**Hand-over after the visit to the regional hospital and schools authority**

They are going out to tender for an autonomous floor scrubber dryer: a robot that wets, scrubs and dries hard floors in corridors and halls while people are about. Cleaning staff are short, so it must work, recharge, refill and empty itself. We should plan for 1,500 a year, at a middle price.

**Work**
- Scrubbed path at least 350 mm wide.
- 25 litres of clean water, and room for 25 litres of dirty.
- At least 1.2 m/s, and ramps of 8 per cent with water aboard.
- 24 V, rated at 900 W, and 4.5 hours on a charge in economy running.

**Buildings**
- No more than 850 mm long, 750 wide and 1,100 high, to suit their doors and lifts.
- It must turn round within 1.1 m.
- Under 110 kg dry, for the tail lift of their van.
- Indoors, with wet floors and detergent every day.

**People**
- Visitors will grab it. A horizontal pull of 200 N at its highest point must not bend it.
- The stop button and the contact sensing at the front must cut the drives to performance level d.
- After a stop, one person must be able to push it away.
- Cleaners change whatever wears on the floor without tools. They must also be able to empty it by hand where there is no dock.

**Docks**

The docks are already installed, and we have to fit them. All heights are from the floor, on the centre line.
- Two charging bars, 120 x 20 mm, lie one above the other at 53 mm centres, with their middle at 421 mm.
- Two signal contacts lie side by side at 421 mm, 65 mm apart.
- The water coupling takes a 20 mm spout at 299 mm.
- The waste coupling is at 141 mm.

**Our side**

We are a sheet-metal and assembly shop. The deburring tumbler takes small parts only, so long edges are dressed by hand. Tool money won't stretch to a high-pressure mould for anything as big as the whole machine.

The designer's answer:

**What 25 litres and an 8 per cent ramp ask for**

I estimate 95 kg dry, so 120 kg with water: the same 25 kg moves from the clean tank to the dirty one. On the ramp the slope takes 94 N, a gentle start at 0.6 m/s² takes 72 N, rolling about 24 N and the blades about 30 N. That is 220 N at the floor.

Water moving rearward is the harder problem. The worst case is a full dirty tank, uphill, starting off, with the brushes pushing the front up.

**Which wheels drive**

Two driven wheels stand a little behind the middle, with a passive twin castor in front. Driven in opposite directions, they turn the robot about the middle of their axle. The nose reaches 462 mm from there, so it turns in about 925 mm.

A single steered and driven front wheel would also turn tightly. With the dirty tank full it carries only 80/366 of 1,177 N, or 257 N. At a wet friction of 0.4 it pulls 103 N, less than half of what the ramp needs. The rear pair keeps about 760 N with both tools down, and can pull 304 N. With the clean tank full instead, it can still pull about 250 N.

Each drive is a 170 mm hub motor, rated at 10 N m with a 25 N m peak. The ramp needs 220 N x 0.085 m / 2 = 9.4 N m each. At 157 rpm the robot runs at 1.4 m/s. There is no reducer to house. The motor's flange is centred in a steel channel under the chassis and held by four M8 screws.

**Two small brushes instead of one large one**

A single disc for a 350 mm path is 350 mm long. Two discs of 196 mm side by side are 154 mm shorter, and the robot is 763 mm long with them. The single disc would make it 917 mm, over the limit.

The pair scrubs 397 mm. The price is a gap of 6 to 7 mm between the bristle circles on the centre line, which only splayed bristles close.

The deck weighs about 77 N. A spring of 3.5 mm wire, squeezed from 210 to 136 mm, adds 101 N. Each brush then presses with 89 N and needs about 89 x 0.5 x 0.077 = 3.4 N m, against 4 N m rated.

Four link arms, in two bent pairs, keep the deck level. Lifted 35 mm, it hangs on the actuator with 77 N of weight and 149 N of spring. That is 226 N against 500 N. The deck plate's narrowest neck is 72 x 4.76 mm and carries 14 N m, about 51 MPa. The actuator's pin runs in a slot, so the deck can follow the floor 10 mm either way.

**Keeping the front wheel down**

The battery lies low and forward, under the clean tank. With the dirty tank full, the centre of mass is then an estimated 80 mm ahead of the axle and 377 mm up.

On 8 per cent, weight holds the castor down with 1,177 N x 50 mm = 59 N m. The squeegee resting on the floor adds about 9. The brushes take away 178 N x 182 mm = 32, and starting at 0.6 m/s² takes 27. Some 8 to 9 N m is left, and about 6 where a bump pushes the deck up by 10 mm. That is thin, so the computer lifts the brushes on ramps, which it knows from its map, and wins back the 32.

With the battery under the dirty tank instead, the centre moves back 24 mm. The 59 N m falls to 31, and the castor lifts. Even with both tools up, only 31 - 27 = 4 N m would be left. So the battery stays in front, and the traction driver limits the acceleration to 0.6 m/s².

**Tanks apart from the skin**

The body could itself be the dirty-water tank. But the fan draws 0.1 bar. On a flat wall 390 mm square that is 0.01 N/mm² x 390² = 1,520 N, which would suck 5 mm polyethylene in by a centimetre or so. A separate tank can have five hoops all round, and the body stays a plain cover with a dry bay in front for the electronics.

The clean tank holds 172 x 390 x 381 mm, or 25 litres after flutes and corners. The dirty tank holds 25 litres up to its float.

**Drying past door frames**

The squeegee is 678 mm wide, 140 mm more than the scrubbed path on each side, to catch water in turns. Fixed rigidly, it would jam on door frames. It hangs on two 94 mm links and wall rollers push it about 40 mm aside. The links are toed in by 5 degrees, so the beam turns as it swings and the inner roller clears the drive wheel.

The beam is cast aluminium, with both support-castor arms in one piece. It comes off with two screws turned by hand. Two hand levers release the blades, and magnets hold the brushes.

**Being grabbed and bumped**

The lidar needs a clear view, so it hangs from a mast, which people will pull. The mast's core is a 4.76 mm steel strip, only 30 mm wide where it passes the cover. With 200 N at 1,000 mm, the neck at 871 mm sees 26 N m, or 228 MPa. S235 would be almost at its yield, so the strip is C45.

The drives can push with 2 x 25 / 0.085 = 588 N. A 16 x 12.7 mm steel bar behind the bumper takes this: as a beam over 430 mm it sees about 117 MPa, half its yield. At 1.4 m/s the robot carries 118 J, far more than a 12 mm rubber edge can absorb. The computer slows it first, by the lidar and cameras, and the edge is for creeping contact. A safety laser scanner must also cut the drives, to performance level d, before the robot reaches anyone, and let them restart without the start button once the way is clear; that adds to the price. Where it can look out at the front, among the dock's fittings, has to be worked out.

**How 1,500 a year are made**

- **Frame:** laser-cut and bent mild steel, located by 14 mm tabs in slots, welded and then powder coated. The chassis and bumper bar are too big for the tumbler, so their edges are brushed by hand.
- **Body, lid and tanks:** rotationally moulded polyethylene, with 4 to 5 mm walls and cheap tools. The body's mould draws 6 degrees off the upright, so that it parts through the loop of the handle.
- **Covers:** injection-moulded ABS, 2.5 to 3 mm, with draft and cored bosses. Slanted holes are drilled.
- **Wet pivots:** stainless shafts in polymer bushes.

Motors, actuators, fan, pumps, castors, battery, sensors and switches are bought.

**Power, stop and hoses**

The 25.6 V, 60 Ah battery holds 1,536 Wh. At the peak the traction driver takes 60 A and the brush driver 43 A. With control, that is about 113 A under a 125 A fuse.

A safety relay watches the stop button and the rubber edge, and opens two contactors in series. Holding both handle buttons lifts the wheel brakes. If the battery is flat, a small reserve battery beside the control board lifts them.

Looms run up the dry bay, with slack at the deck and the lid. The pumps and the brushes' water valve stand behind the battery, away from the electronics. The dock's fill valve is in the front bay, below them. The suction hose runs down the left of the rear to the squeegee, and a capped hose for emptying by hand down the right.

**Building and servicing it**

The welded frame takes the actuators, fan, pumps, wheels and castor first. Then come the squeegee arm, skirts and bumper frame, brush deck, battery, electronics, tanks and mast. The body is lowered over them, and the covers close it. The battery slides out behind the left panel.

**Check against the brief**

The model that follows doesn't yet have the scanner, the anti-tip wheels or the wider clean tank. All three hold up its release.

- Path: 397 mm, met only if splayed bristles close the centre line; to be tested. Otherwise the discs must be staggered to overlap.
- Water: the dirty tank reaches 25 litres only just at its float, which must go higher, toward the fan's intake 31 mm above. Met for the clean one when it is filled by hand. The dock's filling stops at the upper float, near 24 litres: just missed. The tank, and the bulkhead whose flanges clasp it, must be 20 mm wider, at the looms' expense: 172 x 20 x 350 mm adds 1.2 litres. That passes by only 0.2, so the level at which the float trips must be measured. How the cables and hoses beside the tank then pass has to be worked out.
- Speed: met, 1.4 m/s.
- Ramp: torque met, 9.4 N m at the start against a peak of 25, then 6.3 against 10 rated. The grip, at an assumed friction of 0.4, is thin. With the brushes down the castor's margin would be thin too, at 6 to 9 N m, so they are lifted on ramps: 59 - 27 leaves 32 N m, even with the squeegee up. Both rest on estimated masses; to be tested. There are no anti-tip wheels. If it rears, the squeegee's castors prop it after the float is used up.
- 24 V: met. 900 W: the motors alone are rated at 2 x 200 + 2 x 150 + 200 = 900 W, so the electronics and pump would exceed it if all ran at full rating. The drivers therefore cap the continuous total at 900 W; on ramps the lifted brushes free 300 W of it. Whether it cleans as well under the cap is to be tested.
- 4.5 hours: met only if economy running averages 340 W and uses the whole charge. At full speed the brushes, travel and fan take about 190 + 76 + 200 = 466 W, even without losses and electronics, which misses it. How far they must slow has to be worked out, and the cleaning then tested. At 900 W it lasts 1.7 hours.
- Size: met, 763 x 678 x 1,000 mm. Turning: met, 925 mm.
- Mass: met by estimate, 95 kg, which leaves 15 for the pieces still missing; to be weighed.
- 200 N pull: met in the steel core, at 228 MPa against about 340 for normalised C45. The plastic shells and the bulkhead that carries the core are to be tested. Braked, the robot tips back under that pull: 200 N x 1 m against 1,177 N x 80 mm = 94 N m. Dry, its centre lies about 113 mm ahead of the axle and 128 mm inside the line from castor to drive wheel. Toward a front corner only 932 N x 128 mm = 119 N m then holds it, so it tips there too: standing firm is missed. Anti-tip wheels must be fixed at both front corners, as far out as the drive wheels' treads, and behind the squeegee, on a leg that swings away by hand so that the beam still comes off. Sideways, the dry robot then tips over the treads' outer edges, 224 mm out: 932 N x 224 mm = 209 N m, so that is to be tested. The wheels' brackets, their height over sills and the leg's catch have to be worked out.
- Performance level d: parts chosen for it, but not shown; the whole chain's failure rates and diagnostics have to be worked out to ISO 13849-1. Stopping before it reaches anyone: missed, for want of the scanner.
- Pushing after a stop: the tools stay down, so rolling, blades and brushes take about 24 + 30 + 89 = 143 N on the level, and 237 N up the ramp. That one person manages this isn't shown. Lifted tools would leave 118 N on the ramp, but the stop cuts their actuators' feed; another has to be worked out. With a flat battery the brakes would stay on, so a reserve battery of 24 V and 0.3 Ah feeds the brake release behind the handle buttons. Its 7.2 Wh lift two brakes, at an estimated 8 W each, for 27 minutes.
- Changes without tools: met for the brushes and blades. The strip brushes round the discs are screwed on, so they must not wear on the floor. Hung 8 mm up, they would touch it in dips; at 12 mm they stay 2 mm clear over the deck's 10 mm float. Whether they still hold back the spray from there is to be tested.
- Emptying by hand: met, but for about 0.8 litre that stays below the clean tank's outlet. An elbow inside the outlet, turned down to the floor, must siphon that off; a sloping floor would cost the tank its 25 litres. The level tube's top is pushed on without a clamp. Pinched, pulled off and swung down from its foot, 250 mm up, its 383 mm reach a drain in the floor 290 mm away.
- Wet floors and detergent: the frame is powder coated and the deck's and squeegee's pivots are stainless. The front castor and the wheel motors' flanges are blackened steel, and the squeegee's castors only zinc-plated. The castors must become stainless and the flanges be coated; to be tested.
- Dock positions: met as given, with bars and contacts at 421 mm, 53 and 65 mm apart, the spout at 299 and the waste port at 141. How far forward they must reach has to be asked of the buyer.
- Middle price: not costed; parts, moulds and labour have to be priced before release.

The squeegee has no roll joint and no breakaway. It is simpler that way, but a hard snag loads its links. They and the arm must be worked out for the drives' 588 N, or a breakaway added.

design.py (build123d, millimetres) builds the pieces and their assembly, and ends with product, the parts list, where each made piece names the folder of its shop programs. Its other words: bodies: what moves as one, the first standing still; joins: how the copies of a body hold; joints: a tree, each at 0 in the pose drawn; stops: copies that meet at the end of a range; loops: pins that close a linkage; rolls: how it runs on the floor; springs: their two ends; cables: drawn only; order: each copy with the way it comes from, and how far; show: about six seconds of the product at work; along: threaded on before the wire is fixed; carries: the load of its use; yearly: how many are made in a year; spec: the ratings, loads, sizes and flows of such a product; drives: what moves each axis; tools: tool points with their payload. Part 1 of 6:

FILE: design.py
import functools
import math

from build123d import *


# The robot runs toward -x; its left side is -y.
UP, DOWN, AHEAD, BEHIND, LEFT, RIGHT = (0, 0, 1), (0, 0, -1), (-1, 0, 0), (1, 0, 0), (0, -1, 0), (0, 1, 0)
SIDES = (-1, 1)
PLAN, SIDE, FRONT = Plane.XY, Plane.XZ, Plane.YZ

# ---- Stock and walls
THIN, SHEET, PLATE, THICK = 1.21, 3.04, 4.76, 12.7  # 18, 11 gauge, 3/16 and 1/2 inch
THICK_OVER = 0.8  # the hot-rolled 1/2 inch plate may be this much thicker
SHEET_R, PLATE_R, MAST_R = 3.5, 6, 8  # inside bend radii; the mast's C45 needs the widest
PANEL, SHELL = 3, 2.5  # injection mouldings, large and small
BODY_WALL, TANK_WALL, LID_WALL = 4, 5, 4  # rotational mouldings
RECESS, REAR_RECESS = 4, 11  # the panels lie flush in the body; the rear cover's bed is deeper, for its screw pockets
GATE_FLAT = 0.7  # a flat on the tip of a small cover's rim takes its gate
FILLED_R = 2.6  # the melt rounds the sharp corners inside
CLEAR = {3: 3.4, 4: 4.5, 5: 5.5, 6: 6.6, 8: 9}
PILOT = {2.9: 2.2, 3.5: 2.7, 4.2: 3.2}  # for thread-forming screws
SINK = {3: 6.8, 4: 9}  # for ISO 10642 heads
TIGHT, BARB = 0.08, 0.4  # what is pushed in is this much larger than its hole, and its barb stands this proud
RIVET_NUT = {4: (6, 9, 0.8, 14), 6: (9, 13, 1, 19)}  # shank, flange, flange height, length: the long grip, for walls of 4 to 6
TAB, TAB_DEPTH, TAB_PLAY = 14, 2.5, 0.25  # what is welded is located by tabs in slots
HOSE_D, HOSE_TAIL, VENT_D, VENT_TAIL, WASTE_D, WASTE_TAIL = 14, 11, 9, 7, 22, 17  # outside and tail of the hoses of 10, 6 and 16 bore
INNER_DRAIN_D = 30  # outside of the hose of 25 bore under the recovery tank

# ---- The skin: half outlines in plan, from the nose round to the tail
FOOT_Z, WAIST_Z, SEAT_Z, TOP_Z = 209, 800, 828, 878
FOOT = [(-347, 0), (-340, 72), (-313, 155), (-289, 202), (-257, 229), (-195, 251), (-90, 264), (30, 267), (135, 263), (195, 246), (248, 212), (289, 150), (306, 80), (310, 0)]
WAIST = [(-324, 0), (-319, 70), (-297, 145), (-258, 193), (-213, 225), (-160, 241), (-70, 252), (30, 254), (115, 248), (175, 234), (228, 203), (276, 146), (296, 78), (300, 0)]
SEAT = [(-291, 0), (-287, 65), (-268, 133), (-236, 178), (-196, 201), (-147, 210), (-65, 214), (30, 215), (111, 213), (171, 206), (220, 186), (256, 135), (270, 72), (274, 0)]
SHOULDER_ZS = [800, 800, 800, 797, 783, 776, 775, 775, 780, 795, 800, 800, 800, 800]  # where the shoulder begins: lower over the side panels
TOP = [(-232, 0), (-229, 55), (-217, 112), (-197, 152), (-166, 172), (-125, 184), (-55, 192), (30, 195), (105, 192), (165, 185), (210, 168), (238, 120), (247, 62), (250, 0)]
SILL_Z, KNEE_Z, LIP_Z = 10, 183, 227  # the base: bumper and skirts
SILL = [(-369, 0), (-362, 74), (-335, 157), (-306, 207), (-268, 236), (-200, 256), (-90, 271), (30, 274), (135, 267), (199, 249), (252, 216), (293, 152), (310, 82), (314, 0)]
KNEE = [(-354, 0), (-347, 72), (-323, 153), (-297, 202), (-262, 231), (-198, 251), (-90, 266), (30, 269), (135, 262), (197, 244), (248, 212), (289, 150), (306, 80), (310, 0)]
LIP = [(-350, 0), (-343, 72), (-317, 150), (-283, 187), (-250, 208), (-192, 226), (-88, 238), (30, 241), (133, 235), (192, 220), (238, 194), (280, 140), (300, 76), (304, 0)]

# ---- Body. Outlines are corners (u, v, radius); a half outline is mirrored by both()
SIDE_PANEL = [(-283, 210, 3), (166, 210, 3), (135, 771, 22), (-238, 771, 22)]  # x, z
TILT = 6  # the body's mould draws upward, leaning this far toward the front, so that it parts through the handle's loop
SIDE_BED = [(-284, 180, 10), (167.5, 180, 10), (131.5, 832, 10), (-232, 832, 10)]  # x, z of its floor; it runs out in the shoulder
RAMPS = (45, 28, 45, 25)  # slope of its rims: under it, behind, above and ahead
FRONT_BED = [(-400, 190, 0), (-305, 190, 0), (-285, 500, 400), (-257.5, 830, 0), (-400, 830, 0)]
BROW_BED, BROW_RIM_Z = [(-400, 790, 0), (-292.5, 790, 0), (-205.5, 880, 0), (-400, 880, 0)], 871  # its upper rim stands upright
REAR_RIMS, REAR_BED_ZS = [(180, 229), (690, 201)], [630] * 9 + [629, 634, 639, 641, 641]  # z and x of its side rims at y = 227, and the top of its floor
DECK_Z, RIDGE_Z = 825, 846  # the lid's seat, and the ridge that carries its hinge
LID_SEAT, SEAT_END = [(-100, DECK_Z, 3), (172, DECK_Z, 20), (216, RIDGE_Z, 10), (420, RIDGE_Z, 0), (420, 920, 0), (-120, 920, 0)], (-85, 217)  # its front end is routed, as far as this x, y
LID_X, LID_R, LID_GAP = 61, 285, 2  # the lid's front edge is an arc about LID_X
TAIL_X, TAIL_Y, TAIL_Z, TAIL_R = 351, 79, 776, 8  # the block under the handle
SIDE_WINDOW = [(-195, 222, 20), (95, 222, 20), (88, 450, 20), (-182, 450, 20)]  # x, z; the battery slides out over its sill
FRONT_WINDOW = [(122, 217, 10), (128, 735, 10), (80, 745, 10), (80, 812, 10)]  # y, z
REAR_WINDOWS = [[(125, 235, 15), (125, 400, 15)], [(55, 630, 15), (55, 715, 15)]]  # for the isolator and the camera
FLOOR_WINDOW = [(-322, 70, 20), (-231, 203, 20), (-120, 244, 20), (150, 244, 20), (255, 150, 20), (282, 60, 20)]  # x, y
MAST_SLOT_Y, BAY_X, BAY_Y = 57, -20, 205  # the opening for the mast, and over the filler tray
SIDE_WINDOW_Y, FRONT_WINDOW_X, REAR_WINDOW_X, BAY_FLOOR = 225, -272, 272, 804  # how deep each opening is routed
BODY_BOLTS = [(x, side * y) for x, y in ((-268, 176), (227, 191)) for side in SIDES]

# ---- Covers
FRONT_PANEL = [(162, 210, 3), (184, 799, 3), (66, 799, 2), (66, 780, 5)]  # y, z
REAR_COVER = [(43, 214, 1.5), (43, 210, 1.5), (226, 210, 3), (225, 646, 8), (112, 657, 4), (112, 790, 0)]
PLATEAU, PLATEAU_XS, PLATEAU_R = [(121, 190, 0), (121, 640, 20), (99, 664, 20), (99, 767, 11)], (312, 304.6), 7  # the rear cover's raised centre: y, z; its x at the foot and at the top; its edges' radius
TONGUE_Z, TONGUE_GAP = 657, 0.5  # from here up it stands on the body's skin
BROW = [(152, 804, 3), (124, 866, 14)]
GRILLE_Z, GRILLE_SIZE, GRILLE_X = 613, (173, 68, 27), -319  # pockets: height, (width, height, radius), floor
CONTACT_Z, CONTACT_SIZE, CONTACT_X = 421, (148, 92, 10), -328
DOCK_Z, DOCK_SIZE, DOCK_X = 265, (203, 86, 8), -290
PORT_Z, PORT_SIZE, PORT_X, PORT_THREAD = 141, (153, 58, 28), -342, 20
SWITCH_Y, SWITCH_Z, SWITCH_SIZE, SWITCH_X = 71, 322, (78, 108, 8), 281
ISOLATOR_Z, SOCKET_Z, NOZZLE_Z = 340, 289, 299
NOTCH_Z, NOTCH_SIZE, POCKET_LIP = 302, (24, 20, 2.5), 2  # the channel in which the nozzle lies, and the radius of the pockets' lips
CARRIER, LONG_BAR, SHORT_BAR, BAR_PITCH = 10, (120, 20), (55, 9), 26.5
SEAM_X, BASE_TOP, BUMPER_LOW = -203, 205, 56
SKIRT = [(SEAM_X + 1, 57, 1), (-5, 42, 200), (86, 41, 15), (196, 134, 8), (193, BASE_TOP, 4), (SEAM_X + 1, BASE_TOP, 1)]  # x, z
SKIRT_XS, SKIRT_ZS, SKIRT_Y = (-160, 178), (150, 180), 225  # its bosses and their brackets
FACET_AT, FACET_RS = (-63, -125.5), (405, 400, 375)  # the bumper's right facet is turned about this x, y: its radii at the floor, the knee and the lip
WELL_X, WELL_ZS, WELL_Y, WELL_D, WELL_WALL = -228, (163, 106), 220, 16, 2.5  # its screw wells
LUG, LUG_ZS, LUG_R = 17, (155, 144), 14.5  # over the port: half width, lower end at the face and at the floor, and the radius of its arch
EDGE_Z, EDGE_END = 66, -238  # safety edge
CAMERA, WINDOW, LENS_PITCH, LENS_D = (74, 18, 13), (90, 23, 1.5), 26, 12
LIGHT = (54, 21, 2)

# ---- Mast: its head rises 20 degrees toward the front
MAST_RISE, MAST_FOOT = 20, 880.5
HEAD = Plane((-277, 0, 925)).rotated((0, MAST_RISE, 0))
LIDAR_U, LIDAR_D, LIDAR_H, HEAD_H, HEAD_SPLIT = -44, 52, 28, 48, 39.5
MAST_X, MAST_LEG_Z, MAST_SCREW_U, MAST_SCREW_Y = -262, 786, -12, 22
MAST_XS, MAST_KNEES, MAST_EDGE, MAST_LAND = (-291, -244), (8, 20), 3, 1.5  # its front and back at the foot, the knee's radius inside and outside, its front edges' radius, and the cover's rim
FOOT_HALVES, KNEE_HALVES, HEAD_TAPER = (19, 32, 20.5), (32, 42, 25.5), 2  # half widths of its front, its widest line and its back; the head narrows toward the nose
NOSE_US, NOSE_RS = (-79, -96, -87), (17, 22, 19)  # the nose at those three levels, and the radii of its corners
NOSE_BOSS_Y, NOSE_BOSS_Z = 37, 863

# ---- Handle, from where it rises out of the shoulder: outer x, y at the waist's height, the way that its section faces, its top, knee and bottom, and how far it leans in above the knee
HANDLE = [(20, 226, 104, 794, 760, 535, 0.2), (62, 241, 95, 801, 772, 573, 0.2), (105, 249, 85, 809, 790, 611, 0.2), (150, 243, 82, 819, 803, 650, 0.2), (195, 236.5, 82, 830, 814, 689, 0.2), (242, 230, 81, 841, 818, 727, 2),
          (292, 221, 75, 852, 812, 762, 5), (341, 197, 50, 864, 826, 793, 7), (374, 143, 21, 873, 838, 813, 5), (388, 71, 6, 878, 843, 823, 4), (391, 0, 0, 880, 843, 825, 4)]
CHEEK = Plane((130, 246.3, 770), x_dir=(-137, 19, 0), z_dir=(19, 137, 2))  # the flat of its root, which carries the right camera pod
HANDLE_T, HANDLE_RS, BLEND, BLEND_FROM = 29, (12, 10), 2, (90, 190, 665)  # its thickness, the radii of its lower and upper edges and of the creases at its roots, and where those begin

# ---- Lid and console
CONSOLE = [(-105, 62, 160), (-66, 166, 45), (70, 180, 300), (192, 160, 40), (219, 60, 160)]  # x, y
CONSOLE_WELL = [(-25, -132, 10), (166, -132, 10), (166, 132, 10), (142, 132, 7), (142, 167, 10), (-4, 167, 10), (-4, 132, 7), (-25, 132, 10)]
CONSOLE_SCREWS = [(x, side * y) for x, y in ((-54, 122), (183, 86)) for side in SIDES]
SCREEN_X, SCREEN_SIZE, SCREEN_SUNK = 75, (153, 234), 2
BEACON_X, STOP_AT, KEY_AT, START_AT = -50, (22, 146), (76, 148), (116, 148)
GRIP_X, GRIP_SIZE, GRIP_DEPTH, GRIP_BAR_X, GRIP_PITCH = -158, (70, 154, 22), 22, -168, 64
LATCH_X, LATCH_Z, LATCH_D, LATCH_OPEN, CATCH_Z = -170, 866, 32, 12, 818  # the paddle's pin, its barrel and swing, and where its hook catches
HINGE_X, HINGE_Z, LID_OPEN, LEAF_Y = 266, 854.5, 110, 56

# ---- Chassis and frame
CHASSIS = [(-329, 70, 80), (-280, 186, 40), (-200, 229, 100), (-90, 243, 200), (135, 242, 100), (240, 202, 40), (290, 100, 60), (292, 42, 8), (344, 42, 14)]
UNDER_Z = FOOT_Z - PLATE
BUMPER_BAR = [(-358, 93, 370), (-309, 187, 30), (-268, WELL_Y - PLATE, 40)]  # its outer edge, close behind the bumper
BUMPER_HORN = (-245, 228, 3)  # it runs on to here, behind the safety edge's ends
BUMPER_BAR_Z, BUMPER_BAR_W = 65, 16  # its lower face and its width leave the castor room to swivel
BUMPER_BRACKET_W, BUMPER_BRACKET_H, BUMPER_BRACKET_PITCH = 58, 146, 36  # two columns of holes, so that one bracket serves both sides
BUMPER_BRACKET_X = WELL_X + BUMPER_BRACKET_PITCH / 2
BULKHEAD_X, BULKHEAD_Y, BULKHEAD_TOP = -171, 207, MAST_LEG_Z + PLATE
UPRIGHT_XS, UPRIGHT_Y, UPRIGHT_FOOT, SHELF_Z = (16, 195), 100, (170, 30), 363
CLEAN_X, CLEAN_SIZE, CLEAN_TOP, FILLER_X, FILLER_D = -72, (182, 400), 754, -70, 70  # 25 litres
PAD_SIZE, PAD_FITTED, PAD_XS, STOP_GAP = (20, 260, 16), 11, (42, 215), 3  # foam pads and the room at the stops take up the scatter of the mouldings
RECOVERY_X0, RECOVERY_X1, RECOVERY_Y, RECOVERY_R, RECOVERY_LOW, RECOVERY_TOP, MOUTH_X = 22, 242, 200, 90, SHELF_Z + PAD_FITTED, DECK_Z - BODY_WALL, 54
HOOP_ZS, HOOP_DEPTH = range(428, 693, 66), 14
FULL_Z, INTAKE_Z = 734, 765  # 25 litres trip the float switch, well under the fan's intake
BATTERY_X, BATTERY_Z, BATTERY_SIZE = -76, 224, (168, 380, 134)  # low and forward, so that a full recovery tank doesn't tip the robot back
FAN_AT, EXHAUST_AT, DRAIN_AT, DOCK_DRAIN_AT, DRAIN_PASS_AT = (110, 60), (110, -16), (190, 146), (88, 150), (232, 131)
PUMP_AT, VALVE_AT, STRAINER_AT = (172, -75), (60, -75), (172, 60)  # what carries water stands behind the battery, away from the electrics

# ---- Wheels
AXLE_X, WHEEL_R, WHEEL_Y, WHEEL_W, WHEEL_BOLT = 85, 85, 175, 55, 18
LEG_Y, LEG_WAY = 169, (138, 186)  # outer face of the wheel's leg, and y, z of its cable hole
SWIVEL_X, TRAIL, CASTOR_R, CASTOR_TOP, CASTOR_BOLT = -298, 17, 35, 95, (25, 39)

# ---- Brush deck
BRUSH_X, BRUSH_Y, BRUSH_R, SHROUD_R = -97, 101, 98, 106
DECK_PLATE_Z, HUB_Z, HUB_H, HUB_AF, MOTOR_BOLT = 58, 34, 18, 38.1, 36.8
LINK_X, LINK_ZS, EAR_X, LINK_DROP = -262, (120, 168), -162, 17
LINK_LENGTH, LINK_SLOPE = math.hypot(EAR_X - LINK_X, LINK_DROP), math.degrees(math.atan2(LINK_DROP, EAR_X - LINK_X))
LINK_Y, SIDE_PLAY = 57.5, 1  # outside of the links, and the play on each side of a pivot between bent or welded walls
SHAFT_D, PIVOT_D, BUSH_D, BUSH_L, SHAFT_HOLE = 9.525, 10, 12, 5, 9.8  # the shafts are 3/8 inch bright bar
EAR_Y, CRADLE_Y = LINK_Y - BUSH_L - SIDE_PLAY, LINK_Y + 1 + SIDE_PLAY  # outside of the ears, inside of the castor's cradle
SPRING_X, SPRING_D, SPRING_WIRE, SPRING_FREE, SPRING_COILS = -80, 50, 3.5, 210, 9.5  # adds 101 N to the deck's 77 N, for a brush load of 18 kg
STROKE, SAG, ACTUATOR, LUG_PIN, LUG_REACH = 35, 10, 190, 37, 22  # the tools lift by STROKE, and follow wear and dips by SAG
DECK_TOP = DECK_PLATE_Z + PLATE
DECK_PIN = (BULKHEAD_X - LUG_REACH, 0, DECK_TOP + LUG_PIN)

# ---- Squeegee
REAR_ARC, FRONT_ARC = (-282, 578), (-495, 741)  # centre x and radius of the beam's faces
BEAM_LOW, BEAM_TOP, BEAM_ROOF, BEAM_WALL, BEAM_ENDS = 12, 58, 6.5, 4.8, (299, 313)
BLADE, BLADE_IN, BLADE_TOP, REAR_BLADE_Y, FRONT_BLADE_Y = 3, BEAM_WALL + 0.7, BEAM_TOP - BEAM_ROOF, 339, 328
STUB_X, STUB_D, STUB_BORE, STUB_TOP = 271, 38, 30, 84
SWING_END, SWING_Y, SWING_LENGTH, SWING_Z, SWING, SHOULDER = 266, 78, 94, 64, 25, 16
SWING_TOE = 5  # the links close toward the front, so that the squeegee turns as it swings, and its inner roller stays behind the wheel and the skirt
ARM_X, ARM_Z, ARM_Y, ARM_FLOOR = 10, 150, 100, SWING_Z + SHOULDER
ARM_PIN = (UPRIGHT_XS[1] + PLATE + LUG_REACH, 0, ARM_FLOOR + PLATE + LUG_PIN)
ROLLER_AT, ROLLER_Z, BUBBLE_AT = (211, 277), 62, (241, 172)
LEVER_ATS, LEVER_WAYS, LEVER_TOPS, LEVER_REACHES = ((257, -150), (260, 124)), ((-1, -4, 0), (-1, 2, 0)), (108, 85), (47, 45)  # the flat lever on the left, and the low one on the right
STEM_AT, STEM_TRAIL, GUIDE_R, GUIDE_Z = (308, 229), 16, 24, 28
OUTRIGGER_TOP, OUTRIGGER_T, OUTRIGGER_W, OUTRIGGER_DRAFT = 95, 12, 26, 4  # the arms that carry the support castors; they widen downward
OUTRIGGER_ROOT, OUTRIGGER_RIB = (-76, -64), (-52, -46)  # along an arm, from the stem: its front at the beam and at the top; its rib at the beam's foot and under the arm
SUCTION_D, SUCTION_TOP, SUCTION_LOW, INLET_Z = 46, (316, -148, 739), 130, 765
SUCTION_BEND, RIB_PITCH, RIB_H = [(312, -144, 168), (292, -119, 137)], 7, 2.5  # the hose sweeps through these points into its cuff; the ribs of both large hoses
DRAIN_D, DRAIN_TOP, LEVEL_D, LEVEL_TOP, HOSE_LOW = 35, (319, 135, 725), 20, (192, -248, 632), 168


# ======== Ways of building that many pieces share

def both(half, axis=0):
    """A whole outline from its half, mirrored in the coordinate given."""
    return half + [tuple(-v if k == axis else v for k, v in enumerate(corner)) for corner in half[::-1]]


def oblong(width, height, radius, u=0, v=0):
    return [(u + a * width / 2, v + b * height / 2, radius) for a, b in ((-1, -1), (1, -1), (1, 1), (-1, 1))]


def cornered(corners, grow=0):
    """The face inside corners (u, v, radius), grown all round."""
    points = [Vector(u, v) for u, v, _ in corners]
    hand = math.copysign(1, sum(a.cross(b).Z for a, b in zip(points, points[1:] + points[:1])))
    turns = []
    for k, point in enumerate(points):
        into, onward = (point - points[k - 1]).normalized(), (points[(k + 1) % len(points)] - point).normalized()
        point += (into + onward).cross(Vector(0, 0, hand)) * grow / (1 + into.dot(onward))
        radius = max(corners[k][2] + grow * math.copysign(1, into.cross(onward).Z * hand), 0) if corners[k][2] else 0
        half = math.acos(into.dot(onward)) / 2
        turns.append((point - into * radius * math.tan(half), point + (onward - into).normalized() * radius * (1 / math.cos(half) - 1), point + onward * radius * math.tan(half)))
    edges = []
    for before, turn in zip(turns[-1:] + turns, turns):
        edges += [Edge.make_line(before[2], turn[0])] if (before[2] - turn[0]).length > 1e-4 else []
        edges += [Edge.make_three_point_arc(*turn)] if (turn[0] - turn[2]).length > 1e-4 else []
    return Face(Wire(edges))


def slab(corners, plane, start, end, grow=0):
    """An outline on a plane, drawn out from start to end along the plane's normal."""
    return Solid.extrude(plane.offset(start) * cornered(corners, grow), plane.z_dir * (end - start))


def drafted(corners, plane, start, end, draft, grow=0):
    """The same, but narrowing by the draft angle from start to end."""
    shrink = abs(end - start) * math.tan(math.radians(draft))
    return Solid.make_loft([(plane.offset(at) * cornered(corners, by)).outer_wire() for at, by in ((start, grow), (end, grow - shrink))], ruled=True)


def block(x0, x1, y0, y1, z0, z1):
    return Solid.make_box(abs(x1 - x0), abs(y1 - y0), abs(z1 - z0), Plane((min(x0, x1), min(y0, y1), min(z0, z1))))


def seat(point, way=UP, across=None):
    """A place whose z points along way: out of the work, for a screw."""
    return Location(Plane(point, x_dir=across, z_dir=way))


def rod(d, start, end, at=Location(), d_end=None):
    """A cylinder, or a cone, along the z of a place."""
    plane = Plane(at).offset(min(start, end))
    if d_end is None:
        return Solid.make_cylinder(d / 2, abs(end - start), plane)
    return Solid.make_cone(*((d / 2, d_end / 2) if start < end else (d_end / 2, d / 2)), abs(end - start), plane)


def bores(places, d, depth, above=1):
    return [rod(d, -depth, above, at) for at in places]


def upright_slot(d, length, at, depth):
    """A slot along the y of a place, through a plate of that depth."""
    return at * slab(oblong(d, d + length, d / 2), PLAN, -depth - 1, 1)


def turned(profile):
    """A profile (radius, z), or (radius, z, corner radius), revolved about z."""
    return Solid.revolve(SIDE * cornered([(*point, 0)[:3] for point in profile]), 360, Axis.Z)


def facets(planes, inset=0, radius=0):
    """The convex body behind planes (point, outward normal), with round edges."""
    solid = block(-600, 600, -600, 600, -300, 1200)
    for point, normal in planes:
        solid = solid.split(Plane(point, z_dir=normal).offset(-inset), Keep.BOTTOM)
    return solid.fillet(radius - inset, solid.edges()) if radius > inset else solid


def paired(point, normal):
    return [((point[0], side * point[1], point[2]), (normal[0], side * normal[1], normal[2])) for side in SIDES]


def creases(solid, angle):
    """The edges at which two faces meet more sharply than the angle, each with its faces."""
    sides = {}
    for face in solid.faces():
        for edge in face.edges():
            sides.setdefault(edge, []).append(face)
    return {edge: faces for edge, faces in sides.items() if faces[0].normal_at(edge @ 0.5).get_angle(faces[-1].normal_at(edge @ 0.5)) > angle}


def hollow_creases(solid, angle):
    return [edge for edge, (first, *_, second) in ((edge, faces) for edge, faces in creases(solid, angle).items() if faces[1:])
            if solid.is_inside(edge @ 0.5 + (first.normal_at(edge @ 0.5) - second.normal_at(edge @ 0.5)).normalized() * 0.3)]


def folded(points, thickness, radius):
    """Corners of a bent section: one face runs through the points, and the metal lies to the left of them."""
    points, near, far = [Vector(*p) for p in points], [], []
    for k, point in enumerate(points):
        into, onward = [(points[b] - points[b - 1]).normalized() for b in (max(k, 1), min(k + 1, len(points) - 1))]
        turn = round(into.cross(onward).Z, 6)
        other = point + Vector(0, 0, 1).cross(into + onward) * thickness / (1 + into.dot(onward))
        near.append((point.X, point.Y, turn and radius + thickness * (turn > 0)))
        far.append((other.X, other.Y, turn and radius + thickness * (turn < 0)))
    return near + far[::-1]


def between(low, high, z):
    """The row (z, half outline) on the straight lines through two others."""
    part = (z - low[0]) / (high[0] - low[0])
    return z, [(a + (c - a) * part, b + (d - b) * part) for (a, b), (c, d) in zip(low[1], high[1])]


def waved(low, high, zs):
    """The same with a height for each point."""
    return zs, [between(low, high, z)[1][k] for k, z in enumerate(zs)]


def grown(half, by):
    """A half outline, moved outward."""
    ring = [Vector(x, -y) for x, y in half[1:2]] + [Vector(*point) for point in half] + [Vector(x, -y) for x, y in half[-2:-1]]
    return [tuple(b + Vector(UP).cross((b - a).normalized() + (c - b).normalized()).normalized() * by)[:2] for a, b, c in zip(ring, ring[1:], ring[2:])]


def hull(rows, inset=0, capped=True):
    """A smooth-sided solid through rows (z, half outline). With inset: what lies that deep inside it."""
    rings, knots = [[Vector(x, y, z[k] if isinstance(z, list) else z) for k, (x, y) in enumerate(half)] for z, half in rows], [0]
    for a, b in zip(rings[0], rings[0][1:]):
        knots.append(knots[-1] + math.sqrt((b - a).length))
    spline = lambda ring: Edge.make_spline(ring, [Vector(0, ring[1].Y / knots[1]), Vector(0, -ring[-2].Y / (knots[-1] - knots[-2]))], parameters=knots, scale=False)
    wires = []
    for k, ring in enumerate(rings):
        curve, points = spline(ring).geom_adaptor(), []
        for i, point in enumerate(ring):
            along = Vector(curve.DN(knots[i], 1))
            normals = [(rings[j][i] - rings[j - 1][i]).cross(along).normalized() for j in (k, k + 1) if 0 < j < len(rings)]
            if len(normals) == 2 or capped:
                a, b = (normals + [Vector(0, 0, 1 if k else -1)])[:2]
                points.append(point - (a + b) * inset / (1 + a.dot(b)))
            else:
                level = Vector(normals[0].X, normals[0].Y)
                points.append(point - level * inset / level.dot(level))
        wires.append(Wire([spline(points), spline(points).mirror(SIDE)]))
    return Solid.make_loft(wires, ruled=True)


FLANK_ROWS, LID_ROWS = [(FOOT_Z, FOOT), (WAIST_Z, WAIST)], [(SEAT_Z, SEAT), (TOP_Z, TOP)]
BODY_ROWS = [FLANK_ROWS[0], waved(*FLANK_ROWS, SHOULDER_ZS), *LID_ROWS]


@functools.cache
def skin(inset=0):
    """The body's smooth outside, run on above and below."""
    return hull([between(*FLANK_ROWS, 170), *BODY_ROWS[1:3], between(*LID_ROWS, 905)], inset, capped=False)


@functools.cache
def flank(inset=0):
    """Its lower part alone, from which the panels are cut."""
    return hull([between(*FLANK_ROWS, z) for z in (170, 840)], inset, capped=False)


@functools.cache
def base(inset=0):
    return hull([(SILL_Z, SILL), (KNEE_Z, KNEE), (LIP_Z, LIP)], inset, capped=False)


@functools.cache
def prow(inset=0):
    """The bumper's skin: a bowed front, and at each corner a facet with a chamfered top."""
    facet = turned([(0, 0), (FACET_RS[0] - inset, 0), (FACET_RS[1] - inset, KNEE_Z - 0.3 * inset), (FACET_RS[2] - 1.15 * inset, LIP_Z), (0, LIP_Z)])
    with BuildPart() as form:
        add(hull([(SILL_Z, SILL), between((SILL_Z, SILL), (KNEE_Z, KNEE), LIP_Z - 8)], inset, capped=False))
        for side in SIDES:
            add(Pos(FACET_AT[0], side * FACET_AT[1]) * facet, mode=Mode.INTERSECT)
    return form.part


def lying_on(solid, point, way, across=None):
    """The place on a solid's face where a line from point along way first meets it."""
    hits = [hit for face in solid.faces() for hit in face.find_intersection_points(Axis(point, way))]
    spot, normal = min(hits, key=lambda hit: (hit[0] - Vector(point)).dot(Vector(way)))
    normal *= -math.copysign(1, normal.dot(Vector(way)))
    return seat(spot, normal, across and Vector(across) - normal * normal.dot(Vector(across)))


def sunk(places, depth):
    return [at * Pos(0, 0, -depth) for at in places]


def reversed_at(places, height):
    """The places as seen from the other side of a wall or gap."""
    return [at * Pos(0, 0, height) * Rot(180, 0, 0) for at in places]


def way_of(at):
    return Plane(at).z_dir


def other_side(at):
    """The same place on the robot's other side."""
    plane, flip = Plane(at), lambda v: Vector(v.X, -v.Y, v.Z)
    return seat(flip(plane.origin), flip(plane.z_dir), flip(plane.x_dir))


def pair(places):
    """Right-hand places, with the left-hand ones first."""
    return [other_side(at) for at in places] + list(places)


# ======== Where the fittings sit

FRONT_SCREWS = pair([lying_on(flank(), (-500, y, z), BEHIND) for y, z in ((172, 757), (164, 517), (151, 259))])
SIDE_SCREWS = pair([lying_on(flank(), (x, 400, z), LEFT) for x, z in ((-217, 741), (-237, 518), (-258, 234), (110, 741), (120, 518), (133, 234))])
REAR_NUTS = pair([lying_on(flank(depth), (500, y, z), AHEAD, LEFT) for y, z, depth in ((202, 599, REAR_RECESS), (202, 286, REAR_RECESS), (50, 751, 0))])
REAR_SCREWS, SCREW_POCKET = sunk(REAR_NUTS, -0.03 - RIVET_NUT[4][2] - PANEL), (11, 15, 5)  # the floor of each screw's pocket rests on its nut
PANEL_SCREWS = FRONT_SCREWS + SIDE_SCREWS + REAR_SCREWS
PANEL_NUTS = sunk(FRONT_SCREWS + SIDE_SCREWS, RECESS - 0.03) + sunk(REAR_NUTS, -0.03)
SIDE_LIGHTS = pair([lying_on(flank(), (63, 400, 307), LEFT, BEHIND)])
BROW_LIGHTS = pair([lying_on(skin(), (-500, 84, 835), BEHIND, (1, -0.1, 1))])
WELLS = pair([seat((WELL_X, WELL_Y + WELL_WALL, z), RIGHT) for z in WELL_ZS])
EDGE_CAPS = pair([lying_on(prow(), ((EDGE_END + SEAM_X) / 2, 400, EDGE_Z + 2), LEFT, BEHIND)])
PORT_SCREWS = pair([seat((PORT_X - PANEL, 66, PORT_Z), AHEAD)])
SERVICE_Z = 796
SERVICE_SCREWS = pair([seat((TAIL_X + PANEL, 56, SERVICE_Z), BEHIND)])
HINGE_SCREWS = pair([seat((286, y, RIDGE_Z + 3)) for y in (19, 57)])
BACKING_SCREWS = pair([seat((296, 38, RIDGE_Z))])  # under the hinge
LEAF_SCREWS = [seat((242, y, HINGE_Z - 3), DOWN) for y in (-44, 0, 44)]
TANK_SCREWS = pair([seat((40, 140, DECK_Z))])
GRIP_SCREWS = pair([seat((GRIP_BAR_X, GRIP_PITCH / 2, TOP_Z - GRIP_DEPTH - LID_WALL), DOWN)])
RIDGE_LEADS, LID_LEADS = pair([seat((244, 72, RIDGE_Z))]), pair([seat((240, 72, HINGE_Z), DOWN)])  # in the hinge's notch
GROMMET_D, MEDIUM_GROMMET_D, SMALL_GROMMET_D = 32, 19, 14
FRONT_CAMERA = seat((-331, 0, 791.5), (-20, 0, -21), RIGHT)
REAR_CAMERA = seat((318, 0, 661.5), (23, 0, -28), RIGHT)
EYE = seat((-347, 0, 825.5), (-33, 0, -10))
BAR_PLACES = [seat((CONTACT_X - CARRIER, 0, CONTACT_Z + side * BAR_PITCH), AHEAD, RIGHT) for side in SIDES]
SIGNAL_PLACES = [seat((CONTACT_X - CARRIER, side * 32.5, CONTACT_Z), AHEAD, RIGHT) for side in SIDES]
STUD_PITCH = {LONG_BAR: 80, SHORT_BAR: 32}
SLEEVE_D = 7  # a copper sleeve on each stud carries the current and the nut's pressure through the plastic
STUDS = [at * Pos(side * STUD_PITCH[bar] / 2, 0, SHEET) * Rot(180, 0, 0) for bar, places in ((LONG_BAR, BAR_PLACES), (SHORT_BAR, SIGNAL_PLACES)) for at in places for side in SIDES]
ISOLATOR = seat((SWITCH_X, SWITCH_Y, ISOLATOR_Z), BEHIND, RIGHT)
ISOLATOR_SCREWS = [ISOLATOR * Pos(-24, side * 25, 3) for side in SIDES]
SOCKET, SOCKET_SIZE, POLE_PITCH = seat((SWITCH_X, SWITCH_Y, SOCKET_Z), BEHIND, RIGHT), (42, 12, 2), 14
BASKET_AT = (RECOVERY_X1 - RECOVERY_R, RECOVERY_R - RECOVERY_Y)
INLET = seat((*BASKET_AT, INLET_Z), (SUCTION_TOP[0] - BASKET_AT[0], SUCTION_TOP[1] - BASKET_AT[1], 0), UP)
INLET_D, BASKET_R = 42, 45


def lenses(at):
    return [at * Pos(k * LENS_PITCH, 0, 0) for k in (-1, 0, 1)]


def camera_screws(at):
    """Between the lenses, under the window."""
    return [at * Pos(side * LENS_PITCH / 2, 0, 0) for side in SIDES]


def camera_holes(at):
    return [(lenses(at), LENS_D), (camera_screws(at), CLEAR[3], SINK[3])]


def facing(point):
    """The place on the body that is nearest to a point."""
    spot = flank().shell().closest_points(Vertex(*point))[0]
    return seat(spot, Vector(point) - spot, UP), (Vector(point) - spot).length


SUCTION_FOOT, DRAIN_FOOT, LEVEL_FOOT = (*SUCTION_TOP[:2], 225), (328, 131, 215), (216, -254, 250)
on_line = lambda a, b, z: tuple(p + (q - p) * (z - a[2]) / (b[2] - a[2]) for p, q in zip(a, b))
DRAIN_CLIP = lying_on(flank(), (500, 121, 680), AHEAD, UP)
DRAIN_IN_CLIP = (DRAIN_CLIP.inverse() * Pos(*on_line(DRAIN_TOP, DRAIN_FOOT, DRAIN_CLIP.position.Z))).position
LEVEL_CLIP, LEVEL_CLIP_REACH = facing(on_line(LEVEL_TOP, LEVEL_FOOT, 282))
LEVEL_PORT = facing((*LEVEL_TOP[:2], LEVEL_TOP[2] + 10))[0]

# The camera pod stands on CHEEK: the corners of its foot, and the slope of the face that follows each
POD = [((19, 31), 66), ((-92, -53), 71), ((-148, -5), 40), ((-72, 51), 82)]
POD_GAP, POD_BOSSES, POD_LEAD = 0.2, [(-64, 31), (-85, 13)], (-68, 2)
POD_LAND = 1.6  # the flattest face ends this far short of a feather edge
CHEEK_DISH = 0.25  # the handle's root lies this far behind its plane, under the screws
POD_PLACE = Location(CHEEK.offset(POD_GAP))
POD_SCREWS = pair([POD_PLACE * seat((u, v, -POD_GAP - BODY_WALL), DOWN) for u, v in POD_BOSSES])
POD_LEADS = pair([POD_PLACE * Pos(*POD_LEAD)])


def pod_faces():
    faces = []
    for (corner, slope), (after, _) in zip(POD, POD[1:] + POD[:1]):
        along = (Vector(*after) - Vector(*corner)).normalized()
        out = Vector(0, 0, 1).cross(along) * math.sin(math.radians(slope)) + Vector(0, 0, math.cos(math.radians(slope)))
        faces.append(seat(corner, out, along))
    return faces


POD_CAMERA = pod_faces()[0] * Pos(75.5, -25, 0) * Rot(0, 0, 3)
CAMERAS = [FRONT_CAMERA, REAR_CAMERA, *pair([POD_PLACE * POD_CAMERA])]


# ======== Body, handle and lid: polyethylene, rotationally moulded

def recovery_outline():
    return both([(RECOVERY_X0, RECOVERY_Y, 32), (RECOVERY_X1, RECOVERY_Y, RECOVERY_R)], 1)


def mouth_outline(front=MOUTH_X):
    """The recovery tank's mouth, its seal and the lid's plug are all set in from this."""
    return both([(front, RECOVERY_Y - 10, 32), (RECOVERY_X1 - 10, RECOVERY_Y - 10, RECOVERY_R - 10)], 1)


def bay_outline(back=BAY_X, width=BAY_Y):
    """The opening in the top: under the lid's front, and forward from there for the mast."""
    on_arc = lambda y: Vector(LID_X - math.sqrt((LID_R + LID_GAP) ** 2 - y * y), y)
    half = [Edge.make_line((-326, 0), (-326, MAST_SLOT_Y)), Edge.make_line((-326, MAST_SLOT_Y), on_arc(MAST_SLOT_Y)), Edge.make_three_point_arc(on_arc(MAST_SLOT_Y), on_arc(130), on_arc(width)),
            Edge.make_line(on_arc(width), (back, width)), Edge.make_line((back, width), (back, 0))]
    face = Face(Wire(half + [edge.mirror(SIDE) for edge in half])).clean()
    return face.fillet_2d(7, [v for v in face.vertices() if abs(v.Y) > width - 1 or v.X < -325 and abs(v.Y) > 1])


def front_beds(inset):
    """The beds of the front panel and the brow; with inset, what they take from the room inside."""
    run_on, rim = between(FLANK_ROWS[1], LID_ROWS[0], 780), between(*LID_ROWS, BROW_RIM_Z)[1]
    floors = hull([run_on, LID_ROWS[0], between(*LID_ROWS, 905)], RECESS + inset, capped=False), hull([(SEAT_Z, rim), (TOP_Z + 20, rim)], inset, capped=False)
    return [slab(FRONT_BED, SIDE, -320, 320, inset).cut(flank(RECESS + inset)), slab(BROW_BED, SIDE, -320, 320, inset).cut(floors[0]).cut(floors[1])]


def side_bed(inset):
    """Its rims slope, so that the mould draws and the powder fills them."""
    rings, shares = [[], [], [], []], [k / 12 for k in range(13)]
    slopes = [slope for before, after in zip(RAMPS[-1:] + RAMPS, RAMPS) for slope in ((before, before), (before, after))]
    for edge, (first, last) in zip((SIDE * cornered(SIDE_BED)).edges(), slopes):
        rows = []
        for share in shares:
            floor, along, slope = Plane(lying_on(flank(RECESS), edge @ share + Vector(0, 400, 0), LEFT)), edge % share, math.radians(first + (last - first) * share)
            out = floor.z_dir.cross(along - Vector(RIGHT) * (along.dot(floor.z_dir) / floor.z_dir.Y)).normalized()
            low, high = [floor.origin + (out * run - floor.z_dir * inset) * math.cos(slope) + (floor.z_dir * run + out * inset) * math.sin(slope) for run in (-5, 16)]
            rows.append([(low.X, 100, low.Z), low, high, (high.X, 320, high.Z)])
        for ring_of, points in zip(rings, zip(*rows)):
            ring_of.append(Edge.make_spline([Vector(point) for point in points], parameters=shares))
    return Solid.make_loft([Wire(edges) for edges in rings], ruled=True).cut(flank(RECESS + inset))


def rear_rims(grow):
    """All that lies behind the sloping sides of the rear cover's bed."""
    return Solid.make_loft([(PLAN.offset(z) * cornered(both([(x + 11, 197, 0), (x - 11, 257, 0), (400, 257, 0)], 1), grow)).outer_wire() for z, x in REAR_RIMS], ruled=True)


def rear_bed(inset):
    """Its floor ramps up to the skin along the cover's upper edge."""
    zs, half = waved(*FLANK_ROWS, REAR_BED_ZS)
    floor = hull([between(*FLANK_ROWS, 170), (zs, half), ([z + 56 for z in zs], grown(half, 30)), (720, grown(half, 30))], REAR_RECESS + inset, capped=False)
    return rear_rims(inset).cut(floor)


@functools.cache
def handle_form(inset=0):
    """One sweep from shoulder to shoulder. Its inner face, and its outer one under the knee, stand along the mould's draw."""
    rows, sections = HANDLE + [(x, -y, -angle, *rest) for x, y, angle, *rest in HANDLE[-2::-1]], []
    for k, (x, y, angle, top, knee, bottom, lean) in enumerate(rows):
        before, after = rows[max(k - 1, 0)], rows[min(k + 1, len(rows) - 1)]
        low = bottom + inset * (math.hypot(1, (after[5] - before[5]) / math.dist(before[:2], after[:2])) - 1)  # the wall is measured square to the rising underside
        corners = [(-HANDLE_T, low, HANDLE_RS[0]), (0, low, HANDLE_RS[0]), (0, knee, 6 * (top - knee) / lean), (-lean, top, HANDLE_RS[1]), (-HANDLE_T, top, HANDLE_RS[1])]
        sections.append((Pos(x, y, WAIST_Z) * Rot(0, -TILT, 0) * Rot(0, 0, angle) * Pos(0, 0, -WAIST_Z) * (SIDE * cornered(corners, -inset))).outer_wire())
    return Solid.make_loft(sections)


@functools.cache
def body_form(inset=0):
    """The body as it leaves the mould, or with inset the room inside it."""
    tail = [((TAIL_X, 0, 0), BEHIND), ((240, 0, 0), AHEAD), ((0, 0, TAIL_Z), DOWN), ((0, 0, RIDGE_Z), UP), *paired((0, TAIL_Y, 0), RIGHT)]
    gusset = [((245, 0, 0), AHEAD), ((325, 0, 0), BEHIND), ((0, 0, RIDGE_Z), UP), *paired((306, 0, TAIL_Z), (1, 0.055, -1)), *paired((299, TAIL_Y, WAIST_Z), (0.77, 1, 0)), *paired((299, TAIL_Y, WAIST_Z + 3), (0.6, 1, 0.48))]
    corner, trunk = block(BLEND_FROM[0], 420, BLEND_FROM[1], 300, BLEND_FROM[2], 900), hull(BODY_ROWS, inset).cut(slab(LID_SEAT, SIDE, -320, 320, inset)).fuse(handle_form(inset))
    root = trunk.intersect(corner).solid()
    with BuildPart() as form:
        add(trunk.cut(corner))
        split(bisect_by=SIDE, keep=Keep.BOTTOM)
        add(root.fillet(BLEND + inset, hollow_creases(root, 45)))
        add(facets(tail, inset, TAIL_R).split(SIDE, Keep.BOTTOM))
        add(facets(gusset, inset).split(SIDE, Keep.BOTTOM))
        for bed in (side_bed(inset), *front_beds(inset), rear_bed(inset)):
            add(bed, mode=Mode.SUBTRACT)
        mirror(about=SIDE)
        if inset:
            fillet(form.faces().sort_by(Axis.Z)[0].edges(), FILLED_R)
    return form.part


TANK_WINDOW = (mouth_outline(), -2)
HANDLE_BUTTONS = pair([lying_on(handle_form(), (500, 50, 861), AHEAD)])
BODY_HOLES = [(PANEL_NUTS, RIVET_NUT[4][0]), ([seat((x, y, FOOT_Z), DOWN) for x, y in BODY_BOLTS], RIVET_NUT[6][0]), (HANDLE_BUTTONS, 12),
              (reversed_at(POD_SCREWS, -BODY_WALL), CLEAR[4]), (POD_LEADS, 14), (sunk(HINGE_SCREWS, 3), CLEAR[6]), (BACKING_SCREWS, CLEAR[4], SINK[4]), (sunk(SERVICE_SCREWS, PANEL), RIVET_NUT[4][0]), (TANK_SCREWS, CLEAR[4]),
              (sunk(BROW_LIGHTS, RECESS), 16), ([DRAIN_CLIP, LEVEL_CLIP], RIVET_NUT[4][0]), ([LEVEL_PORT], 13), ([seat((TAIL_X, 0, SERVICE_Z), BEHIND)], 22),
              (RIDGE_LEADS, MEDIUM_GROMMET_D), ([Location(Plane(lying_on(flank(), tuple(INLET.position + way_of(INLET) * 300), tuple(-way_of(INLET))).position, z_dir=way_of(INLET)))], INLET_D + 2)]


def hole_depth(d, wall):
    return wall + 1 + d / 4


def drills(holes, wall):
    """For a list of (places, diameter), each through one wall; a third entry is the countersink."""
    return [drill for places, d, *sink in holes for drill in bores(places, d, hole_depth(d, wall), 20) + [rod(size + 2, 1, -size / 2, at, 0) for size in sink for at in places]]


def make_body():
    with BuildPart() as body:
        add(body_form())
        add(body_form(BODY_WALL), mode=Mode.SUBTRACT)
        add([drill.transform_geometry(Matrix()) for drill in drills(BODY_HOLES, BODY_WALL)], mode=Mode.SUBTRACT)  # as splines, like the walls that they pierce
        add([slab(SIDE_WINDOW, SIDE, side * SIDE_WINDOW_Y, side * 300) for side in SIDES], mode=Mode.SUBTRACT)
        add([slab(both(FRONT_WINDOW), FRONT, -400, FRONT_WINDOW_X), *[slab(both(window), FRONT, REAR_WINDOW_X, 340) for window in REAR_WINDOWS]], mode=Mode.SUBTRACT)
        add(slab(both(FLOOR_WINDOW, 1), PLAN, FOOT_Z - 1, FOOT_Z + BODY_WALL + 1), mode=Mode.SUBTRACT)
        for z, outline in ((BAY_FLOOR, bay_outline()), (DECK_Z, bay_outline(*SEAT_END))):
            add(Solid.extrude(PLAN.offset(z) * outline, (0, 0, 100)), mode=Mode.SUBTRACT)
        add(slab(TANK_WINDOW[0], PLAN, DECK_Z - BODY_WALL - 2, TOP_Z, TANK_WINDOW[1]), mode=Mode.SUBTRACT)
    return body.part


def rounded(solid, axis, level, radius):
    """Its edges at one end along an axis are rounded."""
    return solid.fillet(radius, solid.edges().group_by(axis)[level]) if radius else solid


def lid_reliefs(inset=0):
    """Under its rear: the ramp, round the plug that shuts the tank, and the notch for the hinge."""
    ramp = [(150, SEAT_Z - 10, 0), (215, RIDGE_Z + LID_GAP, 0), (330, RIDGE_Z + LID_GAP, 0), (330, SEAT_Z - 10, 0)]
    relief = slab(ramp, SIDE, -300, 300, inset).cut(slab(mouth_outline(RECOVERY_X0), PLAN, 800, 900, -8 - inset))
    notch = drafted(oblong(82, 178, 9, 267), PLAN, HINGE_Z - 19, HINGE_Z + inset, 3, 1.05 * inset)
    if inset:
        relief = relief.fillet(inset, [edge for edge in relief.edges() if (at := edge @ 0.5).Z > SEAT_Z and abs(at.Y) < RECOVERY_Y - 10 and abs((edge @ 0).Y) < RECOVERY_Y - 10])
    return [relief, rounded(notch, Axis.Z, -1, inset)]


@functools.cache
def lid_form(inset=0):
    with BuildPart() as form:
        add(hull(LID_ROWS, inset))
        add(rod(2 * (LID_R - inset), 800, 900, Pos(LID_X, 0)), mode=Mode.INTERSECT)
        add(lid_reliefs(inset), mode=Mode.SUBTRACT)
        add(rounded(slab(both(CONSOLE, 1), PLAN, TOP_Z - PANEL - inset, 900, 1 + inset), Axis.Z, 0, 1.3 * inset), mode=Mode.SUBTRACT)
        add(rounded(slab(oblong(*GRIP_SIZE, GRIP_X), PLAN, TOP_Z - GRIP_DEPTH - inset, 900, inset), Axis.Z, 0, 6 + inset), mode=Mode.SUBTRACT)
    return form.part.fillet(1.6, [*creases(form.part, 80)]) if inset else form.part


LID_NUTS, LID_TIES = [[seat((x, y, TOP_Z - PANEL)) for x, y in row] for row in (CONSOLE_SCREWS[:2], CONSOLE_SCREWS[2:])]
through_lid = lambda x, y: (seat((x, y, TOP_Z - GRIP_DEPTH)), seat((x, y, SEAT_Z), DOWN))
GRIP_WAYS = [through_lid(at.position.X, at.position.Y) for at in GRIP_SCREWS]
LID_HOLES = [(LID_NUTS, RIVET_NUT[4][0]), ([seat((BEACON_X, 0, TOP_Z - PANEL))], 32), (LID_LEADS, MEDIUM_GROMMET_D), (through_lid(GRIP_BAR_X, 0), LATCH_D),
             (LID_TIES + sunk(LEAF_SCREWS, 3) + [top for top, _ in GRIP_WAYS], CLEAR[4]), ([under for _, under in GRIP_WAYS], 14)]


def make_lid():
    with BuildPart() as lid:
        add(lid_form())
        add(lid_form(LID_WALL), mode=Mode.SUBTRACT)
        add(slab(CONSOLE_WELL, PLAN, TOP_Z - PANEL - LID_WALL - 2, 900), mode=Mode.SUBTRACT)
        add(drills(LID_HOLES, LID_WALL), mode=Mode.SUBTRACT)
    return lid.part

LID_BACKING_Z, TIE_D, TIE_H = HINGE_Z + LID_WALL, 7.1, 12  # the ties are M4 clinch standoffs, half a millimetre short for the scatter of the walls


def make_lid_backing():
    """. It lies in the lid over the hinge's leaf and reaches forward to the console's rear screws, so that the hinge's torque bears on both walls."""
    x, y = CONSOLE_SCREWS[-1]
    with BuildPart() as plate:
        add(slab(both([(x - 11, y + 11, 6), (x + 11, y + 11, 6), (x + 11, LEAF_Y, 6), (LEAF_SCREWS[0].position.X + 7, LEAF_Y, 4)], 1), PLAN, 0, SHEET))
        with BuildSketch():
            with Locations(CONSOLE_SCREWS[2:]):
                Circle(TIE_D / 2)
            with Locations([tuple(at.position)[:2] for at in LEAF_SCREWS]):
                Circle(2)
        extrude(amount=SHEET, mode=Mode.SUBTRACT)
    return plate.part


def make_hinge_backing():
    """. The body's wall is clamped between it and the hinge."""
    with BuildPart() as plate:
        with BuildSketch():
            add(cornered(both([(HINGE_X - 10, 66, 6), (HINGE_X + 70, 66, 6)], 1)))
            for places, d in ((HINGE_SCREWS, 6), (BACKING_SCREWS, 4)):
                with Locations([tuple(at.position)[:2] for at in places]):
                    Circle(d / 2, mode=Mode.SUBTRACT)
        extrude(amount=PLATE)
    return plate.part


SHORT_BOSS = 7.5
SCREEN_BOSSES = [Pos(SCREEN_X + a * (SCREEN_SIZE[0] / 2 + 8), b * 80) for a in SIDES for b in SIDES]


def make_console():
    with BuildPart() as console:
        add(slab(both(CONSOLE, 1), PLAN, 0, PANEL))
        with BuildSketch():
            with Locations((SCREEN_X, 0)):
                RectangleRounded(*SCREEN_SIZE, 4)
            with Locations(STOP_AT, (BEACON_X, 0)):
                Circle(11)  # IEC 60947 22 mm panel hole
            with Locations(KEY_AT, START_AT):
                Circle(9.5)
            with Locations(CONSOLE_SCREWS):
                Circle(CLEAR[4] / 2)
        extrude(amount=PANEL, mode=Mode.SUBTRACT)
        chamfer(max(console.faces().sort_by(Axis.Z)[-1].inner_wires(), key=lambda wire: wire.length).edges(), SCREEN_SUNK - 0.5)
        add([rod(6.6, 1, -SHORT_BOSS, at, 6.2) for at in SCREEN_BOSSES])
        add([rod(PILOT[3.5] + 0.1, -SHORT_BOSS - 1, 1, at, PILOT[3.5] - 0.1) for at in SCREEN_BOSSES], mode=Mode.SUBTRACT)
    return console.part


# ======== Covers: injection moulded

def screw_boss(at, form, wall):
    """A boss for a 4.2 thread-forming screw, from a place to the inside of a cover, and its cored hole."""
    return rod(7.2, 0, -50, at, 8.2).intersect(form(wall / 3)), rod(3.35, 0, -50, at, 2.45).intersect(form(wall))


def short_bosses(places):
    """Behind a flat wall, for 3.5 thread-forming screws."""
    return [rod(7.2, -1, -SHORT_BOSS, at, 6.8) for at in places]


def pocket(size, y, z, floor, mouth, inset):
    """A drafted recess in a cover that faces along x; with inset, grown by that wall."""
    inward = math.copysign(1, floor - mouth)
    return drafted(oblong(*size, y, z), FRONT, mouth, floor + inward * inset, 1.5, inset)


@functools.cache
def front_form(inset=0):
    scoop = [((-326, 0, 758), (23, 0, -16)), ((-360, 0, 0), AHEAD), ((0, 0, 825), UP), *paired((-320, 70, 0), (0.04, 1, 0))]
    with BuildPart() as form:
        add(flank(inset))
        for size, z, floor in ((GRILLE_SIZE, GRILLE_Z, GRILLE_X), (CONTACT_SIZE, CONTACT_Z, CONTACT_X), (DOCK_SIZE, DOCK_Z, DOCK_X)):
            add(rounded(pocket(size, 0, z, floor, -350, inset), Axis.X, -1, PANEL / 2 + inset), mode=Mode.SUBTRACT)
        lips = [edge for edge in form.faces().sort_by(SortBy.AREA)[-2:].edges() if abs((edge @ 0.5).Y) < DOCK_SIZE[0] / 2 + 1 + inset and (edge @ 0.5).X < GRILLE_X and FOOT_Z < (edge @ 0.5).Z < 700]
        fillet([edge for edge in lips if abs((edge @ 0).Y) + abs((edge @ 1).Y) > 1], POCKET_LIP - inset / 6)
        add(pocket(NOTCH_SIZE, 0, NOTCH_Z, DOCK_X, -350, inset), mode=Mode.SUBTRACT)
        add(facets(scoop, -inset), mode=Mode.SUBTRACT)
    return form.part


FRONT_PANEL_HOLES = [(FRONT_SCREWS, CLEAR[4])]


def make_front_panel(holes=FRONT_PANEL_HOLES):
    with BuildPart() as panel:
        add(slab(both(FRONT_PANEL), FRONT, -400, -240))
        add(front_form(), mode=Mode.INTERSECT)
        add(front_form(PANEL), mode=Mode.SUBTRACT)
        with BuildSketch(FRONT.offset(-400)):
            with Locations((0, GRILLE_Z)):
                RectangleRounded(150, 48, 16)
            with Locations([(side * 140, 778) for side in SIDES]):
                RectangleRounded(9, 5, 2)  # microphones
            with Locations((0, NOZZLE_Z)):
                Circle(8.25)
            with Locations([(at.position.Y, at.position.Z) for at in STUDS]):
                Circle(SLEEVE_D / 2 + 0.15)
        extrude(amount=160, mode=Mode.SUBTRACT)
        add(drills(holes, PANEL), mode=Mode.SUBTRACT)
    return panel.part


SIDE_PANEL_HOLES = [(SIDE_SCREWS[6:], CLEAR[4]), (SIDE_LIGHTS[1:], 12)]


def side_panel(holes):
    with BuildPart() as panel:
        add(slab(SIDE_PANEL, SIDE, -300, -150))
        add(flank(), mode=Mode.INTERSECT)
        add(flank(PANEL), mode=Mode.SUBTRACT)
        add(drills(holes, PANEL), mode=Mode.SUBTRACT)
    return panel.part


def mirrored(piece):
    with BuildPart() as other:
        add(piece)
        mirror(about=SIDE, mode=Mode.REPLACE)
    return other.part


def make_right_panel(holes=SIDE_PANEL_HOLES):
    return side_panel(holes)


def make_left_panel(holes=SIDE_PANEL_HOLES):
    return mirrored(side_panel(holes))
